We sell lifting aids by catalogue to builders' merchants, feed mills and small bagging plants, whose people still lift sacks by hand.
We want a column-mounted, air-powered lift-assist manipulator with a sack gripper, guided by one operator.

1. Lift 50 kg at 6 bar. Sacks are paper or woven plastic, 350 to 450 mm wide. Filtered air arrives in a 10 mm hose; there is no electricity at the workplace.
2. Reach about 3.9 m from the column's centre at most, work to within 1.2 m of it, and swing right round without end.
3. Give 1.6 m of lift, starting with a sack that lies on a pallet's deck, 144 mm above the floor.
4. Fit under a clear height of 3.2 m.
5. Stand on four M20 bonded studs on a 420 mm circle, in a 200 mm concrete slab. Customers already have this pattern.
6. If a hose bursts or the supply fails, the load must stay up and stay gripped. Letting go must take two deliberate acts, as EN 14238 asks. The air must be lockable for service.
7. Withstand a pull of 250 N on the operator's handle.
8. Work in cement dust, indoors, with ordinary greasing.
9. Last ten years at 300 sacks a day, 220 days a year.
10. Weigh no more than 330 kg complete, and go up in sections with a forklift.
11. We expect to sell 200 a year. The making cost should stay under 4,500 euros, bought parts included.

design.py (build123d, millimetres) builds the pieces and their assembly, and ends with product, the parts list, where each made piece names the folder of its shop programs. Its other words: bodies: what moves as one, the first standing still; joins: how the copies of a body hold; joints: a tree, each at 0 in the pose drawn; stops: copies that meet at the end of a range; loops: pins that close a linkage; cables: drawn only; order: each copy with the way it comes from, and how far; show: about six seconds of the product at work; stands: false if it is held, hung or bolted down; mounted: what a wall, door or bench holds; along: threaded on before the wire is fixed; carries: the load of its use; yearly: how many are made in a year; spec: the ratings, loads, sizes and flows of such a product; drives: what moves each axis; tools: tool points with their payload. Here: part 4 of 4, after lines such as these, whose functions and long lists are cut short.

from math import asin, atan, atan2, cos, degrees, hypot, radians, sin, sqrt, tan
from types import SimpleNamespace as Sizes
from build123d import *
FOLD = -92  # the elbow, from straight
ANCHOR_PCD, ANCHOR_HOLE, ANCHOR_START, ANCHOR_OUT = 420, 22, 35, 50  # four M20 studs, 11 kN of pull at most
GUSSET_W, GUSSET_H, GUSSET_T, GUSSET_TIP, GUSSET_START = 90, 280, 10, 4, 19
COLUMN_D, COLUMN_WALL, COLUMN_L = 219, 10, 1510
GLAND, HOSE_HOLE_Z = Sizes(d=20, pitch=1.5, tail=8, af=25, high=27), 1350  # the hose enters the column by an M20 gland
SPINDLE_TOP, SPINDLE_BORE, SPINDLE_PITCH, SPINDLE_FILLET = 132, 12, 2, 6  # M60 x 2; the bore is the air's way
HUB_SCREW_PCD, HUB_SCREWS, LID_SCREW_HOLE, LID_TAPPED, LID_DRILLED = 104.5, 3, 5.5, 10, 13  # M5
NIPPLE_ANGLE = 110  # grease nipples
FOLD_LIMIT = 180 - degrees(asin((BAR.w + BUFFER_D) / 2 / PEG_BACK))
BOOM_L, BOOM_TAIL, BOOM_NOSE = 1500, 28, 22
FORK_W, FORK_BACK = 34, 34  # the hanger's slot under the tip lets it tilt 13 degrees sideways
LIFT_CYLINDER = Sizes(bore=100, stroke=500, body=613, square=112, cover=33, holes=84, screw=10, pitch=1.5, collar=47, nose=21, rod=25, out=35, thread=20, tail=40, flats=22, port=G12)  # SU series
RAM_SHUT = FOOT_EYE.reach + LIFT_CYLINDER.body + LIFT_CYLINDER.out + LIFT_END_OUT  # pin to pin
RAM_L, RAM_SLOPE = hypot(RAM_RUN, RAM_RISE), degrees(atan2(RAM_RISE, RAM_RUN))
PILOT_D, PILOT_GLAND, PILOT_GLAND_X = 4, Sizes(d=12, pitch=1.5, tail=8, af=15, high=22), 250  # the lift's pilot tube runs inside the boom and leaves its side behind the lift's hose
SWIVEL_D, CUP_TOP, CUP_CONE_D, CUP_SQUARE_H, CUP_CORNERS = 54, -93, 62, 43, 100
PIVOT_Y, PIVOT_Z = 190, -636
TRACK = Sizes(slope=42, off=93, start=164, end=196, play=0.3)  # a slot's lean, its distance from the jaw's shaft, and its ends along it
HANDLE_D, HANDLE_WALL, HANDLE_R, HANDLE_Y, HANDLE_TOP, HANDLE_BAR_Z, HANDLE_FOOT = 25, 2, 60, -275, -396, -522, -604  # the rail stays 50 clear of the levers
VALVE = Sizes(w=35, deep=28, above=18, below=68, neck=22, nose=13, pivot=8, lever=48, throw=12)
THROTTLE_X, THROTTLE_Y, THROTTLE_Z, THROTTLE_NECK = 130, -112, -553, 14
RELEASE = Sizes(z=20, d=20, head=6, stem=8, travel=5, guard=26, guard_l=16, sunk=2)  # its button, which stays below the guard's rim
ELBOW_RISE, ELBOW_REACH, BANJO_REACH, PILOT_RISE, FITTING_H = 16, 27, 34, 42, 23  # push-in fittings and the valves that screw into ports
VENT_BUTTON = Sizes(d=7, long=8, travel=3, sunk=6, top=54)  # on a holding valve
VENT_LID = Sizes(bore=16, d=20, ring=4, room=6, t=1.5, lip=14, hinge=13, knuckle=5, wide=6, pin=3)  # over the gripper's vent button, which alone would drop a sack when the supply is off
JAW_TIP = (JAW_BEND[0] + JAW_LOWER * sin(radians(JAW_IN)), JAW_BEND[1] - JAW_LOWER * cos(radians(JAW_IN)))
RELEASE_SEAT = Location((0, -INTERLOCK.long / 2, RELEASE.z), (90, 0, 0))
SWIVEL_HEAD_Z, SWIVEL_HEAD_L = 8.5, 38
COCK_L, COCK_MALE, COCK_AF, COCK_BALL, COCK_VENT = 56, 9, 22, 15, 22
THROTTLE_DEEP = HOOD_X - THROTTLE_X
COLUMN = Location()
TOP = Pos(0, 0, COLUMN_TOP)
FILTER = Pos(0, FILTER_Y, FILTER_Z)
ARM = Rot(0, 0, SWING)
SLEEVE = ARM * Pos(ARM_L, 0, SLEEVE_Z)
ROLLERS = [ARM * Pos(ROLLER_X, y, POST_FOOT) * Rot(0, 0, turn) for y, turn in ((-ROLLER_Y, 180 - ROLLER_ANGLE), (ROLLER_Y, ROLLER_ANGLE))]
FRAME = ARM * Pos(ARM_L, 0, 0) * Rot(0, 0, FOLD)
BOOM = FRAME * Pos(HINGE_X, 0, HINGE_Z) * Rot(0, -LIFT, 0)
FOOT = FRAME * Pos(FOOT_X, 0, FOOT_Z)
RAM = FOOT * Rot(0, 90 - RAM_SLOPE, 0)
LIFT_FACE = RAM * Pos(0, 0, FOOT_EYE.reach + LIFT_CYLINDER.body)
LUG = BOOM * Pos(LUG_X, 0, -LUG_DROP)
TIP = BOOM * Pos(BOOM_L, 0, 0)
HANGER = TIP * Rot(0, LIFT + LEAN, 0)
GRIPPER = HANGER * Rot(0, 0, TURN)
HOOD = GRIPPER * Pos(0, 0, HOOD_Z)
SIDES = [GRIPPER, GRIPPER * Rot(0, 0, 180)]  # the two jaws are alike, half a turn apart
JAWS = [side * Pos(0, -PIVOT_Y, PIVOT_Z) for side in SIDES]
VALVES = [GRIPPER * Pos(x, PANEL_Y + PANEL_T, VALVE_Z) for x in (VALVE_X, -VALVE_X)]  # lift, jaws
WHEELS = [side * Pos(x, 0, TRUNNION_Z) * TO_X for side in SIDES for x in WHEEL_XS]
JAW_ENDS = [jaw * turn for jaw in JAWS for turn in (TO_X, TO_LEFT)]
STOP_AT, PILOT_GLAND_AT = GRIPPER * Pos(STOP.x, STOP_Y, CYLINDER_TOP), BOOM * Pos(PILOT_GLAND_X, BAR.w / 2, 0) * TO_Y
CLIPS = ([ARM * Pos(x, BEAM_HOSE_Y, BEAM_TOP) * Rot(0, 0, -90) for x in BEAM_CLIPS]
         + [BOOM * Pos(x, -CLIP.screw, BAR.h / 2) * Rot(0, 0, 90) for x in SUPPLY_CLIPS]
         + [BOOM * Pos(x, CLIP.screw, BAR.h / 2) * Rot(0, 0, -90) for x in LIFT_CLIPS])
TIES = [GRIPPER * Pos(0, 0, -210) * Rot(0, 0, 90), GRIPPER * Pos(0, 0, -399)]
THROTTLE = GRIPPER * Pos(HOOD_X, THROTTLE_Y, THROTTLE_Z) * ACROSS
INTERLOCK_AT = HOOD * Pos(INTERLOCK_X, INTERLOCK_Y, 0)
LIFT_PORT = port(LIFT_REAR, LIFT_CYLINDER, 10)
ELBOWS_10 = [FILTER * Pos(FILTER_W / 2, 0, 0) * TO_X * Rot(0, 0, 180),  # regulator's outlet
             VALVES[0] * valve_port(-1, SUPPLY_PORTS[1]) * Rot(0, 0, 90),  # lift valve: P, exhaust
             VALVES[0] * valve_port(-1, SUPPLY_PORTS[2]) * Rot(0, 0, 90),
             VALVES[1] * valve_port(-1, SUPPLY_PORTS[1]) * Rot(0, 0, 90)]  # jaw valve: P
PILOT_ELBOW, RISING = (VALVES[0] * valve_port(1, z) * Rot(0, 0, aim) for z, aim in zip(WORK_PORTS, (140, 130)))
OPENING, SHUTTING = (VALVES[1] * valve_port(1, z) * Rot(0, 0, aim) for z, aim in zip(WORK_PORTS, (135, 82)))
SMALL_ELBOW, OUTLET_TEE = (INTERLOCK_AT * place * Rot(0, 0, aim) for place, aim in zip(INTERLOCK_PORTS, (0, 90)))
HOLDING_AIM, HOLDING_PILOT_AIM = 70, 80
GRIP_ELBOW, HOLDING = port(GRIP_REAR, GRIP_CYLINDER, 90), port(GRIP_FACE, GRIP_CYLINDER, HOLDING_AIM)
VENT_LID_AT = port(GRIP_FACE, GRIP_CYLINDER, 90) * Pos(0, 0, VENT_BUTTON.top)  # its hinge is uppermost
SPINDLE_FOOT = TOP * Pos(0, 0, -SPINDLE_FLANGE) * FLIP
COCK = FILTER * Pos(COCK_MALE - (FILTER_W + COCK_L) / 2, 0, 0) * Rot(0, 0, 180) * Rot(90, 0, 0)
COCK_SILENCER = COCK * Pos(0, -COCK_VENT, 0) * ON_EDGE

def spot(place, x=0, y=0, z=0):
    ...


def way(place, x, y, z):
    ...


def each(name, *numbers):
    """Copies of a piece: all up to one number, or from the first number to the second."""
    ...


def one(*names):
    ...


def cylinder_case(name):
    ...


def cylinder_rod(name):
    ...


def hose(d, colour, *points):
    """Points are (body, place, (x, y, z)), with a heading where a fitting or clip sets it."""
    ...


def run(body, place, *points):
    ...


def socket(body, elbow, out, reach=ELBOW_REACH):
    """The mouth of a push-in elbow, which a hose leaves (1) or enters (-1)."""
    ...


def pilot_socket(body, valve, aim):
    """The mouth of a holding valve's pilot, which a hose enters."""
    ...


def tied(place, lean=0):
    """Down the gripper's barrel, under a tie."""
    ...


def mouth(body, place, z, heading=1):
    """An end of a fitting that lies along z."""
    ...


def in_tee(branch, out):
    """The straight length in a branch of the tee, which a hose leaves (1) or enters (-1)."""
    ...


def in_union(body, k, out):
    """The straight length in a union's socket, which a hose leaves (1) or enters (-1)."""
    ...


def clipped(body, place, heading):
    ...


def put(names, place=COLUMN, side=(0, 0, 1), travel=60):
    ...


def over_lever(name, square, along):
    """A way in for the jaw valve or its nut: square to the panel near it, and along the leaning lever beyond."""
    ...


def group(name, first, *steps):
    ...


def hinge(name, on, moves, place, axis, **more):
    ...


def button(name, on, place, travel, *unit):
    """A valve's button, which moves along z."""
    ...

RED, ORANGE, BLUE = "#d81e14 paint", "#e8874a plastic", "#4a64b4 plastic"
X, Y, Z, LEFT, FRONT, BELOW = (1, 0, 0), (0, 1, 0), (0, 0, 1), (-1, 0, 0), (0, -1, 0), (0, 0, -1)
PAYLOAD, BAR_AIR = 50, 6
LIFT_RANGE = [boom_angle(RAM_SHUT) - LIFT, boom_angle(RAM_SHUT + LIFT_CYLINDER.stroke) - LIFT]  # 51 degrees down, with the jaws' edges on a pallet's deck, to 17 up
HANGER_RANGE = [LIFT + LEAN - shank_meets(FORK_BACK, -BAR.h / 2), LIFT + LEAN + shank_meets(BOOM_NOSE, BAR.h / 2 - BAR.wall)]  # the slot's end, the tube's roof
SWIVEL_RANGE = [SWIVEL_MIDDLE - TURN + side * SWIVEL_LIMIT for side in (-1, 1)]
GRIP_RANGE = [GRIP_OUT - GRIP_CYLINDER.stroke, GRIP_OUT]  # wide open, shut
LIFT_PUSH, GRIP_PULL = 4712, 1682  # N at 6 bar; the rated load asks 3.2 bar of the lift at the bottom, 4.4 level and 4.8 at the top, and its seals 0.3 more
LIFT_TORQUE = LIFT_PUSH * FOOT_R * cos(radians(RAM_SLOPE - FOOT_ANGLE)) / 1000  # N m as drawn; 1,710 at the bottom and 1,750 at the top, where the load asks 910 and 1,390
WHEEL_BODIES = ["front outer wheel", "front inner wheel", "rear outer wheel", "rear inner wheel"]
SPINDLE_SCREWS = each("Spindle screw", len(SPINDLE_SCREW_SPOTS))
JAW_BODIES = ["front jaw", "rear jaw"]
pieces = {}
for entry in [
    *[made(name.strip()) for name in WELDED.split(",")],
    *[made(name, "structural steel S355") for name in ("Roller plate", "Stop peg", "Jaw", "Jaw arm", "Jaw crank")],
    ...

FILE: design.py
# MIG fillet and butt welds; their beads aren't drawn
welds = [
    ("Column-1", "Base flange-1"), *[(g, to) for g in each("Gusset", 4) for to in ("Column-1", "Base flange-1")],
    ("Column head-1", "Column-1"), ("Column cap-1", "Column head-1"), ("Filter bracket-1", "Column-1"),
    *[(name, "Beam-1") for name in one("Hub", "Stop peg", "Brace tip", "Sleeve", "Arm post")], ("Sleeve-1", "Brace tip-1"),
    ("Brace-1", "Brace tip-1"), ("Brace-1", "Arm post-1"), ("Roller plate-1", "Arm post-1"),
    *[(name, "Upright-1") for name in one("Upright cap", "Upper bar", "Lower bar", "Tie") + each("Boom ear", 2) + each("Foot ear", 2)],
    ("Upper block-1", "Upper bar-1"), ("Lower block-1", "Lower bar-1"), ("Tie-1", "Upper block-1"), *zip(each("Foot boss", 2), each("Foot ear", 2)),
    ("Hinge boss-1", "Boom-1"), *[(lug, "Boom-1") for lug in each("Rod lug", 2)],
    *[(name, "Hood-1") for name in one("Left side", "Right side", "Panel")], ("Handle stay-1", "Right side-1"), ("Handle stay-2", "Left side-1"),
    *[(name, "Handle loop-1") for name in ("Handle stay-1", "Handle stay-2", "Handle bar-1")],
    *[(name, f"Jaw beam-{k}") for k in (1, 2) for name in (f"Jaw-{k}", f"Jaw arm-{k}", f"Jaw crank-{k}", *each("Jaw hub", 2 * k - 1, 2 * k))],
    *[(f"{name}-{k}", f"Jaw-{k}") for k in (1, 2) for name in ("Jaw arm", "Jaw crank")], *[(f"Jaw rib-{k}", f"Jaw-{(k + 1) // 2}") for k in range(1, 5)],
]
# anaerobic locking compound: on the seats of the thrust bearing and the vent guard, and on loaded threads that no lock nut or spring washer secures
locked = [("Thrust race-1", "Swivel stem-1"), ("Elbow shaft-1", "Upper block-1"), ("Stem bolt-1", "Hanger eye-1"), *[(name, "Crosshead-1") for name in each("Trunnion", 2)],
          *[(f"Roller screw-{k + 1}", f"Roller axle-{k % 2 + 1}") for k in range(4)], *zip(each("Set screw", 4), each("Collar", 4)), *[(name, "Column cap-1") for name in SPINDLE_SCREWS],
          *[(name, "Swivel cup-1") for name in each("Stop screw", 2)], ("Vent guard-1", "Holding valve-1")]
presses = [
    *[(name, "Hub-1") for name in each("Swing cup", 2) + one("Swing seal")],
    *[(name, "Sleeve-1") for name in each("Elbow cup", 2) + each("Elbow seal", 2)],
    *[(f"Roller bearing outer-{k}", f"Roller-{(k + 1) // 2}") for k in range(1, 5)],
    *[(name, "Hinge boss-1") for name in each("Bronze bush", 2)], *zip(each("Bronze bush", 3, 6), each("Jaw hub", 4)),
    *zip(each("Wheel bush", 4), each("Wheel", 4)),
    ("Swivel bush-1", "Swivel cup-1"), *[(name, "Handle loop-1") for name in each("Handle plug", 2)],
    *[(f"{name} rod {part}-1", f"{name} front cover-1") for name in ("Lift", "Grip") for part in ("guide", "seal")],
]

# The air circuit; nothing is electric. Supply: 6 bar into the 10 mm inlet fitting behind the column; 200 Nl/min while lifting, about 25 Nl a sack.
#   inlet > shut-off valve > filter regulator > gland > up the column > spindle > rotary union > beam > boom > tee > P of both lever valves
#   lift valve (5/3, A and B vented in the middle): A > rising throttle > boom > lift holding valve > lift cylinder's rear port; A's exhaust > lowering throttle
#     B > 4 mm tube > the lift holding valve's pilot. Air leaves the cylinder only while the lever is held at "lower": a burst hose leaves the boom standing, loaded or empty.
#     If it bursts while lowering, that valve's own needle keeps the gripper to 0.55 m/s until the lever is let go; the lowering throttle sets 0.45
#     the rising throttle passes 200 Nl/min: 17 degrees a second empty, 9 loaded; the front port's throttle damps the jump if a sack tears
#   jaw valve (5/2, detented): A > inlet throttle > holding valve > gripper cylinder's lower port (shut)
#     B > inlet throttle > interlock valve > outlet tee > the upper port (open) and the holding valve's pilot
#     the inlet throttles pass 50 Nl/min to shut and 100 to open, so no stroke is much under 1 s even against an empty chamber; the jaw valve's two exhausts and the interlock's are throttled too
#   Letting go takes two acts (EN 14238): the lever at "open", and the interlock's guarded button held until the jaws are open. Its spring closes the interlock again,
#     which empties the upper chamber and the pilot: the holding valve then locks the jaws, whatever the lever, the boom's angle, the sack's weight or the lift's pressure does.
#   If the supply fails, the two holding valves keep jaws and boom. The lift's vent button, 1.8 m above the floor at any lift, lets the boom down when the levers are out of reach.
#   To vent for service: shut off and padlock, which empties all hoses back through the regulator; then hold the lift's vent button until the boom is down, then the jaws', with its lid held open.
#   The column's hose is pushed in through the gland, and plugged into the spindle's fitting through the hand hole.
hoses = [
    hose(10, ORANGE, socket("column", ELBOWS_10[0], 1), ("column", FILTER, (36, 0, 70), Z), ("column", COLUMN, (6, 182, HOSE_HOLE_Z - 46), (-0.2, 0.1, 1)),
         ("column", COLUMN, (0, COLUMN_D / 2 + GLAND.high, HOSE_HOLE_Z), FRONT), ("column", COLUMN, (0, 100, HOSE_HOLE_Z), FRONT), ("column", COLUMN, (0, 55, HOSE_HOLE_Z + 45), Z),
         ("column", TOP, (0, -45, -260), Z), mouth("column", SPINDLE_FOOT, FITTING_H, -1)),
    hose(10, ORANGE, mouth("arm", TOP, SPINDLE_TOP + SWIVEL_HEAD_Z + SWIVEL_HEAD_L),
         *run("arm", ARM, (10, 22, 2160), (5, 38, 2222), (-40, 8, 2265), (-92, -25, 2235), (-122, -38, 2160), (-112, -2, 2092), (-58, 62, 2056), (34, 82, 2044), (175, 38, 2036)),
         *[clipped("arm", place, 1) for place in CLIPS[:3]], *run("arm", ARM, (1640, 10, 2050), (1750, -6, 2098), (1826, -8, 2134)), *in_union("arm", 0, -1)),
    hose(10, BLUE, *in_union("arm", 0, 1), *run("frame", FRAME, (-160, 10, 2186), (-222, 0, 2236), (-180, -10, 2306), (-46, -12, 2358), (156, -12, 2386), (342, -12, 2353)),
         *in_union("boom", 1, -1)),
    hose(10, ORANGE, *in_union("boom", 1, 1), *[clipped("boom", place, -1) for place in CLIPS[3:6]],
         *run("boom", BOOM, (1446, -14, 46), (1476, -16, 98), (1454, -20, 160), (1400, -24, 182), (1362, -28, 148), (1390, -32, 94), (1470, -34, 60), (1538, -34, 24), (1566, -30, -36)),
         *run("gripper", GRIPPER, (-56, 56, -96), (-32, 52, -156)), tied(TIES[0], -0.3), *run("gripper", GRIPPER, (20, 47, -284), (46, 36, -330), (46, 12, -366)),
         tied(TIES[1]), *run("gripper", GRIPPER, (62, -14, -438), (100, -52, -420), (82, -106, -380)), *in_union("gripper", 3, -1)),

    hose(10, BLUE, *in_union("gripper", 3, 1), *run("gripper", GRIPPER, (-36, -93, -351), (-52, -81, -376)), *in_tee(Z, -1)),
    hose(10, BLUE, *in_tee(X, 1), socket("gripper", ELBOWS_10[1], -1)),
    hose(10, BLUE, *in_tee(LEFT, 1), socket("gripper", ELBOWS_10[3], -1)),
    hose(10, BLUE, socket("gripper", ELBOWS_10[2], 1), *run("gripper", GRIPPER, (44, -76, -482), (88, -56, -464), (124, -76, -430)),
         ("gripper", HOOD, (THROTTLE_X, THROTTLE_Y, GLAND.high), BELOW), ("gripper", THROTTLE, (0, 26, -THROTTLE_DEEP), FRONT)),
    hose(10, BLUE, socket("gripper", RISING, 1, BANJO_REACH), *run("gripper", GRIPPER, (70, -80, -420), (20, -62, -402), (-34, -56, -366), (-60, -64, -296), (-54, -70, -220)), *in_union("gripper", 2, -1)),
    hose(10, BLUE, *in_union("gripper", 2, 1), *run("gripper", GRIPPER, (28, -62, -92)),
         *run("boom", BOOM, (1530, 58, -40), (1562, 36, 4), (1556, 18, 42), (1499, 12, 58), (1413, 12, 76), (1313, 13, 96), (1216, 13, 94), (1127, 13, 56)),
         *[clipped("boom", place, -1) for place in CLIPS[:5:-1]], *run("boom", BOOM, (325, 58, 26)), *run("frame", FRAME, (750, 177, 2217), (708, 263, 2113), (640, 245, 2020), (545, 135, 1940)),
         socket("lift barrel", LIFT_PORT, -1, BANJO_REACH)),
    # the pilot tube follows the lift's hose, but through the boom
    hose(PILOT_D, BLUE, socket("gripper", PILOT_ELBOW, 1), *run("gripper", GRIPPER, (68, -88, -406), (20, -68, -390), (-28, -56, -356), (-50, -60, -296), (-45, -62, -222), (-22, -56, -164), (33, -54, -100)),
         *run("boom", BOOM, (1520, 52, -42), (1548, 31, -4)), ("boom", BOOM, (BOOM_L + BOOM_NOSE, 15, 15), LEFT), ("boom", BOOM, (BOOM_L - FORK_BACK, 15, 15), LEFT), ("boom", BOOM, (1200, 10, -18), LEFT),
         ("boom", BOOM, (500, -14, -18), LEFT), ("boom", PILOT_GLAND_AT, (30, 0, -PILOT_GLAND.tail - 30), LEFT), mouth("boom", PILOT_GLAND_AT, -PILOT_GLAND.tail), mouth("boom", PILOT_GLAND_AT, PILOT_GLAND.high),
         *run("frame", FRAME, (732, 160, 2214), (702, 252, 2112), (636, 236, 2028), (538, 146, 1946)), pilot_socket("lift barrel", LIFT_PORT, 0)),
    hose(8, ORANGE, socket("gripper", OPENING, 1, BANJO_REACH), *run("gripper", GRIPPER, (-34, -95, -414), (-56, -79, -416)), socket("gripper", SMALL_ELBOW, -1)),
    hose(8, ORANGE, mouth("gripper", OUTLET_TEE, ELBOW_RISE + ELBOW_REACH), *run("gripper", GRIPPER, (-108, -6, -368), (-62, 8, -310)), socket("gripper", GRIP_ELBOW, -1)),
    hose(8, ORANGE, socket("gripper", OUTLET_TEE, 1), *run("gripper", GRIPPER, (-144, 80, -430), (-91, 89, -427)), pilot_socket("gripper", HOLDING, HOLDING_PILOT_AIM)),
    hose(8, ORANGE, socket("gripper", SHUTTING, 1, BANJO_REACH), *run("gripper", GRIPPER, (-74, -54, -488), (-114, -58, -424), (-80, -40, -392)), socket("gripper", HOLDING, -1, BANJO_REACH)),
]

order = [
    group("column", "Base flange-1", put("Column-1"), *[put(f"Gusset-{k + 1}", Rot(0, 0, GUSSET_START + 90 * k), X, 120) for k in range(4)], put("Column head-1"), put("Column cap-1"), put("Filter bracket-1", side=Y)),
    {"put": each("Anchor stud", 4)}, put("@column", travel=80), put(each("Anchor washer", 4)), put(each("Anchor nut", 4)),
    put("Hose gland-1", side=Y),
    group("air unit", "Filter regulator-1", put(one("Shut-off valve", "Shut-off handle"), side=LEFT), put("Inlet fitting-1", side=LEFT), put("Silencer-2", side=BELOW), put("Push-in elbow-1", side=X)),
    put("@air unit", side=BELOW), put("Regulator nut-1"),
    group("spindle", "Spindle-1", put("Spindle fitting-1", side=BELOW)), put("@spindle"), put(SPINDLE_SCREWS), put("Seal ring-1", travel=140),
    put("Hand hole cover-1", side=Y), put(each("Cover screw", 2), side=Y),

    *[group(f"roller {k}", f"Roller-{k}", put([f"Roller bearing outer-{2 * k - 1}", f"Roller bearing inner-{2 * k - 1}"], side=BELOW), put(f"Roller spacer-{k}"),
            put([f"Roller bearing outer-{2 * k}", f"Roller bearing inner-{2 * k}"])) for k in (1, 2)],
    group("arm", "Beam-1", put("Hub-1", ARM, LEFT), put("Stop peg-1", travel=140), put("Brace tip-1", side=BELOW), put("Sleeve-1", ARM, X),
          put("Arm post-1", side=BELOW), put("Brace-1", ARM, Y), put("Roller plate-1", side=BELOW),
          put("Buffer-1"), put(one("Swing cup", "Swing cone"), side=BELOW), put("Swing seal-1", side=BELOW), put("Swing cup-2"),
          put(one("Elbow cup", "Elbow cone"), side=BELOW), put("Middle spacer-1", travel=140), put(["Elbow cup-2", "Elbow cone-2"]), put("Elbow seal-1", side=BELOW), put("Elbow seal-2"),
          put(each("Grease nipple", 2), ARM * Rot(0, 0, NIPPLE_ANGLE), X), put(each("Roller axle", 2)), put(each("Roller washer", 3, 4), side=BELOW), put(each("Roller screw", 3, 4), side=BELOW),
          put("@roller 1", travel=70), put("@roller 2", travel=70), put(each("Roller washer", 2)), put(each("Roller screw", 2))),
    group("lid", "Hub lid-1", put("Lid ring-1", travel=20)),
    put("@arm", travel=480), put("Swing spacer-1", travel=110), put("Swing cone-2"), put("Spindle nut-1"), put(one("Rotary union stem", "Rotary union head")), put("@lid"), put(each("Lid screw", HUB_SCREWS)),

    *[group(f"foot ear {k}", f"Foot ear-{k}", put(f"Foot boss-{k}", FRAME, side)) for k, side in ((1, FRONT), (2, Y))],
    group("frame", "Upright-1", put("Upright cap-1"), put(one("Upper bar", "Lower bar"), FRAME, LEFT), put(one("Upper block", "Lower block"), FRAME, LEFT), put("Tie-1", FRAME, Y),
          put("Boom ear-1", FRAME, Y), put("@foot ear 1", FRAME, Y), put("Boom ear-2", FRAME, FRONT), put("@foot ear 2", FRAME, FRONT)),
    put("Upper spacer-1"), put("Lower spacer-1", side=BELOW), put("@frame", FRAME, X, 120), put("Elbow shim-1", FRAME, LEFT),
    put("Elbow shaft-1", side=BELOW, travel=340), put("Elbow washer-1", side=BELOW), put("Elbow nut-1", side=BELOW),

    group("boom", "Boom-1", put("Hinge boss-1", BOOM, Y), put(each("Rod lug", 2), BOOM, BELOW), put("Bronze bush-1", BOOM, Y), put("Bronze bush-2", BOOM, FRONT), put("Pilot gland-1", BOOM, Y)),
    put("@boom", BOOM, X, 80), put("Pivot pin-1", FRAME, Y, 110), put("Pin washer-1", FRAME, FRONT), put("Lock nut-1", FRAME, FRONT),
    group("lift cylinder", cylinder_case("Lift") + each("Lift tie nut", 4) + cylinder_rod("Lift"), put("Foot eye-1", RAM, BELOW), put(each("Eye washer", 4), RAM, BELOW), put(each("Eye screw", 4), RAM, BELOW),
          put(one("Lift holding valve", "Lift vent button"), RAM, Y), put("Breather-1", RAM, Y), put("Lift rod nut-1", RAM), put(one("Lift rod end", "Lift rod end ball"), RAM)),
    {"put": ["@lift cylinder"], "path": [list(15 * Vector(way(RAM, *Z))), list(120 * Vector(way(RAM, *X)))]},
    put(each("Lug shim", 2), FRAME, BELOW), put("Pivot pin-2", FRAME, Y, 110), put("Lug pin-1", FRAME, Y, 80), put(each("Pin washer", 2, 3), FRAME, FRONT), put(each("Lock nut", 2, 3), FRAME, FRONT),

    *[group(f"wheel {k}", f"Wheel-{k}", put(f"Wheel bush-{k}", place, Z, 20)) for k, place in enumerate(WHEELS, 1)],
    *[group(f"trunnion {k}", f"Trunnion-{k}", put(f"@wheel {outer}", side, LEFT), put(f"@wheel {inner}", side, LEFT)) for k, side, outer, inner in ((1, SIDES[0], 3, 2), (2, SIDES[1], 1, 4))],
    *[group(f"jaw {k + 1}", f"Jaw beam-{k + 1}", put(f"Jaw hub-{2 * k + 1}", jaw, X), put(f"Jaw hub-{2 * k + 2}", jaw, LEFT), put(f"Jaw-{k + 1}", jaw, BELOW), put([f"Jaw arm-{k + 1}", f"Jaw crank-{k + 1}"], jaw),
            put(each("Jaw rib", 2 * k + 1, 2 * k + 2), jaw, (0, 1, -1)), put(f"Bronze bush-{2 * k + 3}", jaw, X), put(f"Bronze bush-{2 * k + 4}", jaw, LEFT)) for k, jaw in enumerate(JAWS)],
    group("lift valve", one("Lift valve", "Lift lever"), put(["Silencer-1", "Push-in elbow-2", "Push-in elbow-3"], GRIPPER, LEFT, 20), put("Pilot elbow-1", GRIPPER, X, 20), put("Rising throttle-1", GRIPPER, X, 40)),
    group("jaw valve", one("Jaw valve", "Jaw lever"), put([*each("Jaw throttle", 2), "Push-in elbow-4"], GRIPPER, LEFT, 20), put(each("Jaw inlet throttle", 2), GRIPPER, X, 20)),
    group("interlock", one("Interlock valve", "Interlock button"), put(one("Small elbow", "Outlet tee"), GRIPPER, Z, 20), put("Jaw throttle-3", GRIPPER, LEFT, 20)),
    group("stop", "Stop post-1", put("Stop buffer-1", GRIPPER, Z, 20)),
    group("swivel", "Swivel cup-1", put("Swivel bush-1", GRIPPER), put("Swivel stem-1", GRIPPER), put(one("Thrust housing washer", "Thrust race"), GRIPPER, BELOW),
          put(one("Hanger eye", "Hanger ball"), GRIPPER), put("Stem washer-1", GRIPPER, BELOW), put("Stem bolt-1", GRIPPER, BELOW, 120), put("@stop", GRIPPER, Y), put(each("Stop screw", 2), GRIPPER, Y)),
    group("handle", "Handle loop-1", put("Handle bar-1", GRIPPER, BELOW, 120)),
    group("gripper", "Hood-1", put("Left side-1", GRIPPER, LEFT), put("Right side-1", GRIPPER, X), put("Panel-1", GRIPPER), put("Handle stay-1", GRIPPER, X), put("Handle stay-2", GRIPPER, LEFT),
          put("@handle", GRIPPER, FRONT), put(each("Handle plug", 2), GRIPPER, BELOW, 20), put("Hose gland-2", GRIPPER, travel=20), put("Lowering throttle-1", GRIPPER, LEFT, 40), put("Throttle nut-1", GRIPPER, X),
          put("@lift valve", GRIPPER, Y, 70), over_lever("@jaw valve", VALVE.nose + 1, 50), put("Valve nut-1", GRIPPER, FRONT), over_lever("Valve nut-2", -VALVE.nose, -50),
          put(each("Button screw", 4), GRIPPER, FRONT, 20),
          put("Riser-1", GRIPPER), put(cylinder_case("Grip") + cylinder_rod("Grip"), GRIPPER, Z, 280), put(each("Spring washer", 5, 8), GRIPPER, BELOW), put(each("Cylinder screw", 5, 8), GRIPPER, BELOW),
          put("Grip elbow-1", GRIPPER, LEFT, 20), put(one("Holding valve", "Grip vent button"), GRIPPER, LEFT, 20), put(one("Vent guard", "Vent lid"), GRIPPER, LEFT, 20), put("@interlock", GRIPPER), put(each("Interlock screw", 2), GRIPPER, BELOW, 20),
          put("Grip rod nut-1", GRIPPER, BELOW), put("Crosshead-1", GRIPPER, BELOW),
          *[step for k, jaw in enumerate(JAWS) for step in (put(f"@jaw {k + 1}", jaw, BELOW, 200), put(each("Collar", 2 * k + 1, 2 * k + 2), jaw, BELOW), put(f"Jaw shaft-{k + 1}", jaw, X, 340))],
          *[put(f"Circlip-{k}", place, Z, 20) for k, place in enumerate(JAW_ENDS, 1)],
          put(each("Set screw", 4), GRIPPER, BELOW, 30), put("@trunnion 1", GRIPPER, X, 50), put("@trunnion 2", GRIPPER, LEFT, 50),
          put("@swivel", GRIPPER), put(each("Spring washer", 4), GRIPPER, Z, 20), put(each("Cylinder screw", 4), GRIPPER, Z, 65)),
    put("@gripper", HANGER, BELOW, 80), put(each("Hanger spacer", 2), BOOM, X), put("Hanger pin-1", BOOM, Y, 80), put("Pin washer-4", BOOM, FRONT), put("Lock nut-4", BOOM, FRONT),

    put(each("Hose clip", 3)), put(each("Button screw", 5, 7)), put(each("Hose clip", 4, 9), BOOM), put(each("Button screw", 8, 13), BOOM),
    put("Tee-1", GRIPPER, Z, 30), put(each("Hose union", 4), travel=20), {"put": each("Hose tie", 2), "in_place": "tied"},
]

product = {
    "name": "Pneumatic sack manipulator",
    "yearly": 200,
    "pieces": pieces,
    "bodies": {
        "column": one("Base flange", "Column"),
        "shut-off": one("Shut-off handle"),
        "arm": one("Hub", "Beam", "Arm post", "Brace", "Brace tip", "Sleeve", "Roller plate", "Stop peg", "Buffer", "Swing seal", "Hub lid", "Lid ring", "Rotary union head", "Hose union")
        + [copy for name in ("Roller axle", "Roller spacer", "Swing cup", "Grease nipple", "Elbow cup", "Elbow seal") for copy in each(name, 2)]
        + each("Lid screw", HUB_SCREWS) + each("Roller bearing inner", 4) + each("Roller washer", 4) + each("Roller screw", 4) + each("Hose clip", 3) + each("Button screw", 5, 7),
        **{f"roller {k}": [f"Roller-{k}", *each("Roller bearing outer", 2 * k - 1, 2 * k)] for k in (1, 2)},
        "frame": one("Upright", "Upright cap", "Upper bar", "Lower bar", "Upper block", "Lower block", "Tie", "Elbow shaft", "Upper spacer", "Middle spacer", "Lower spacer", "Elbow shim", "Elbow washer", "Elbow nut")
        + [copy for name in ("Boom ear", "Foot ear", "Foot boss", "Elbow cone", "Pivot pin", "Pin washer", "Lock nut") for copy in each(name, 2)],
        "boom": one("Boom", "Hinge boss", "Lug pin", "Lift rod end ball", "Hanger pin", "Hanger ball", "Pilot gland") + each("Pin washer", 3, 4) + each("Lock nut", 3, 4) + ["Hose union-2"]
        + each("Bronze bush", 2) + each("Rod lug", 2) + each("Lug shim", 2) + each("Hanger spacer", 2) + each("Hose clip", 4, 9) + each("Button screw", 8, 13),
        "lift barrel": cylinder_case("Lift") + one("Foot eye", "Lift holding valve", "Breather") + each("Lift tie nut", 4) + each("Eye washer", 4) + each("Eye screw", 4),
        "lift rod": cylinder_rod("Lift") + one("Lift rod end", "Lift rod nut"),
        "hanger": one("Hanger eye", "Swivel stem", "Stem washer", "Stem bolt", "Thrust race"),
        "gripper": one("Hood", "Left side", "Right side", "Panel", "Handle loop", "Handle bar", "Riser", "Thrust housing washer", "Swivel bush", "Swivel cup", "Lift valve", "Jaw valve", "Interlock valve", "Holding valve",
                       "Stop post", "Stop buffer", "Vent guard", "Outlet tee", "Grip elbow", "Small elbow", "Pilot elbow", "Rising throttle", "Lowering throttle", "Throttle nut", "Silencer", "Tee")
        + cylinder_case("Grip") + each("Hose union", 3, 4) + ["Hose gland-2"] + each("Jaw throttle", 3) + each("Push-in elbow", 2, 4) + each("Spring washer", 8) + each("Cylinder screw", 8)
        + [copy for name in ("Handle stay", "Handle plug", "Jaw shaft", "Valve nut", "Jaw inlet throttle", "Interlock screw", "Stop screw", "Hose tie") for copy in each(name, 2)]
        + [copy for name in ("Collar", "Set screw", "Circlip", "Button screw") for copy in each(name, 4)],
        "crosshead": cylinder_rod("Grip") + one("Grip rod nut", "Crosshead") + each("Trunnion", 2),
        **{name: [f"Wheel-{k}", f"Wheel bush-{k}"] for k, name in enumerate(WHEEL_BODIES, 1)},
        **{name: [f"Jaw-{k}", f"Jaw beam-{k}", f"Jaw arm-{k}", f"Jaw crank-{k}", *each("Jaw rib", 2 * k - 1, 2 * k), *each("Jaw hub", 2 * k - 1, 2 * k), *each("Bronze bush", 2 * k + 1, 2 * k + 2)]
           for k, name in enumerate(JAW_BODIES, 1)},
        "lift lever": one("Lift lever"),
        "jaw lever": one("Jaw lever"),
        "release": one("Interlock button"),
        "lift vent": one("Lift vent button"),
        "grip vent": one("Grip vent button"),
        "vent lid": one("Vent lid"),
    },
    "joins": [[*pair, "weld"] for pair in welds] + [[*pair, "press"] for pair in presses] + [[*pair, "glue"] for pair in [("Buffer-1", "Stop peg-1"), ("Stop buffer-1", "Stop post-1"), *locked]]
    + [[tie, "Grip barrel-1", "tie"] for tie in each("Hose tie", 2)],
    "joints": [
        hinge("swing", "column", "arm", TOP, Z),
        *[hinge(f"roller {k}", "arm", f"roller {k}", place, Z) for k, place in enumerate(ROLLERS, 1)],
        hinge("elbow", "arm", "frame", SLEEVE, Z, range=[-FOLD_LIMIT - FOLD, FOLD_LIMIT - FOLD]),
        hinge("lift", "frame", "boom", BOOM, FRONT, range=LIFT_RANGE),
        hinge("cylinder foot", "frame", "lift barrel", FOOT, FRONT),
        {"name": "lift stroke", "type": "slide", "on": "lift barrel", "moves": "lift rod", "at": spot(LIFT_FACE), "axis": way(RAM, *Z), "range": [RAM_SHUT - RAM_L, RAM_SHUT + LIFT_CYLINDER.stroke - RAM_L]},
        hinge("hanger", "boom", "hanger", TIP, FRONT, range=HANGER_RANGE, holds_by="load"),
        hinge("swivel", "hanger", "gripper", HANGER * Pos(0, 0, CUP_TOP), Z, range=SWIVEL_RANGE),
        {"name": "grip", "type": "slide", "on": "gripper", "moves": "crosshead", "at": spot(HOOD), "axis": way(HOOD, *Z), "range": GRIP_RANGE},
        *[hinge(name, "gripper", name, place, X) for name, place in zip(JAW_BODIES, JAWS)],
        *[hinge(name, "crosshead", name, place, Z) for name, place in zip(WHEEL_BODIES, WHEELS)],
        hinge("lift lever", "gripper", "lift lever", VALVES[0] * Pos(0, -VALVE.pivot, 0), LEFT, range=[-VALVE.throw, VALVE.throw], holds_by=one("Lift valve", "Lift lever")),  # the valve's spring holds it in the middle only
        hinge("jaw lever", "gripper", "jaw lever", VALVES[1] * Pos(0, -VALVE.pivot, 0), LEFT, range=[0, 2 * VALVE.throw], holds_by=one("Jaw valve", "Jaw lever")),
        hinge("shut-off", "column", "shut-off", COCK, Z, range=[0, 90], holds_by=one("Shut-off valve", "Shut-off handle")),
        button("release", "gripper", INTERLOCK_AT * RELEASE_SEAT, -RELEASE.travel, "Interlock valve", "Interlock button"),
        button("lift vent", "lift barrel", LIFT_PORT * Pos(0, 0, VENT_BUTTON.top), -VENT_BUTTON.travel, "Lift holding valve", "Lift vent button"),
        button("grip vent", "gripper", HOLDING * Pos(0, 0, VENT_BUTTON.top), -VENT_BUTTON.travel, "Holding valve", "Grip vent button"),
        hinge("vent lid", "gripper", "vent lid", VENT_LID_AT * Pos(VENT_LID.hinge, 0, 0), Y, range=[0, 90], holds_by=one("Vent guard", "Vent lid")),
    ],
    "stops": [{"joint": "elbow", "at": side * FOLD_LIMIT - FOLD, "between": ["Upper block-1", "Buffer-1"]} for side in (-1, 1)]
    + [{"joint": "hanger", "at": at, "between": ["Hanger eye-1", "Boom-1"]} for at in HANGER_RANGE]
    + [{"joint": "swivel", "at": at, "between": ["Swivel stem-1", "Stop buffer-1"]} for at in SWIVEL_RANGE],
    "loops": [{"between": ["lift rod", "boom"], "at": spot(LUG), "axis": way(LUG, *Y)},
              *[{"type": "slot", "between": [JAW_BODIES[k // 2], name], "at": spot(WHEELS[k]), "axis": way(WHEELS[k], *Z), "along": way(JAWS[k // 2] * Rot(-TRACK.slope, 0, 0), *Y)} for k, name in enumerate(WHEEL_BODIES)]],
    "drives": [{"joint": "lift", "by": one("Lift barrel", "Lift piston rod"), "rated": 0.9 * LIFT_TORQUE, "peak": LIFT_TORQUE, "speed": 17},
               {"joint": "grip", "by": one("Grip barrel", "Grip piston rod"), "rated": 0.9 * GRIP_PULL, "peak": GRIP_PULL, "speed": 200}],
    "tools": [{"on": "Hood-1", "at": spot(GRIPPER, 0, 0, PIVOT_Z + JAW_TIP[1] + 80), "payload_kg": PAYLOAD}],
    "carries": [{"on": each("Jaw", 2), "newtons": 9.81 * PAYLOAD}],
    "cables": hoses,
    "order": order,
    "show": [
        {"move": {"lift": -54, "hanger": 54, "grip": GRIP_RANGE[0] + 2, "release": -RELEASE.travel, "lift lever": -VALVE.throw}, "seconds": 1.8},
        {"move": {"grip": GRIP_RANGE[1] - 2, "jaw lever": 2 * VALVE.throw, "release": 0, "lift lever": 0}, "seconds": 0.8},
        {"move": {"lift": 6, "hanger": -6, "lift lever": VALVE.throw}, "seconds": 2},
        {"move": {"swing": 45, "elbow": 70, "swivel": -90, "lift lever": 0}, "seconds": 1.8},
        {"move": {"lift": -28, "hanger": 28, "lift lever": -VALVE.throw}, "seconds": 1.2},
        {"move": {"grip": 0, "jaw lever": 0, "release": -RELEASE.travel, "lift lever": 0}, "seconds": 0.8},
        {"move": {"lift": 0, "hanger": 0, "swing": 0, "elbow": 0, "swivel": 0, "release": 0}, "seconds": 1.6},
    ],
    "stands": False,
    "mounted": each("Anchor stud", 4) + one("Base flange"),
    "spec": {
        "grams": 300000,
        "mates": [["Base flange-1", f"PCD {ANCHOR_PCD}"]],
        "loads": [{"in": name, "bar": BAR_AIR} for name in one("Lift barrel", "Grip barrel")] + [{"on": "Handle loop-1", "newtons": 250, "way": way(GRIPPER, *FRONT), "at": spot(GRIPPER, 0, HANDLE_Y, HANDLE_TOP)}],
        "flows": [{"of": "air", "bar": BAR_AIR, "in": spot(COCK, COCK_L / 2 + 20), "out": spot(ELBOWS_10[0], ELBOW_REACH - 3, 0, ELBOW_RISE), "open": {"shut-off": 0}, "shut": {"shut-off": 90}, "bore": 5},
                  {"of": "air", "bar": BAR_AIR, "in": spot(ELBOWS_10[0], ELBOW_REACH - 3, 0, ELBOW_RISE), "out": spot(COCK_SILENCER), "open": {"shut-off": 90}, "shut": {"shut-off": 0}, "bore": 5}],
    },
}
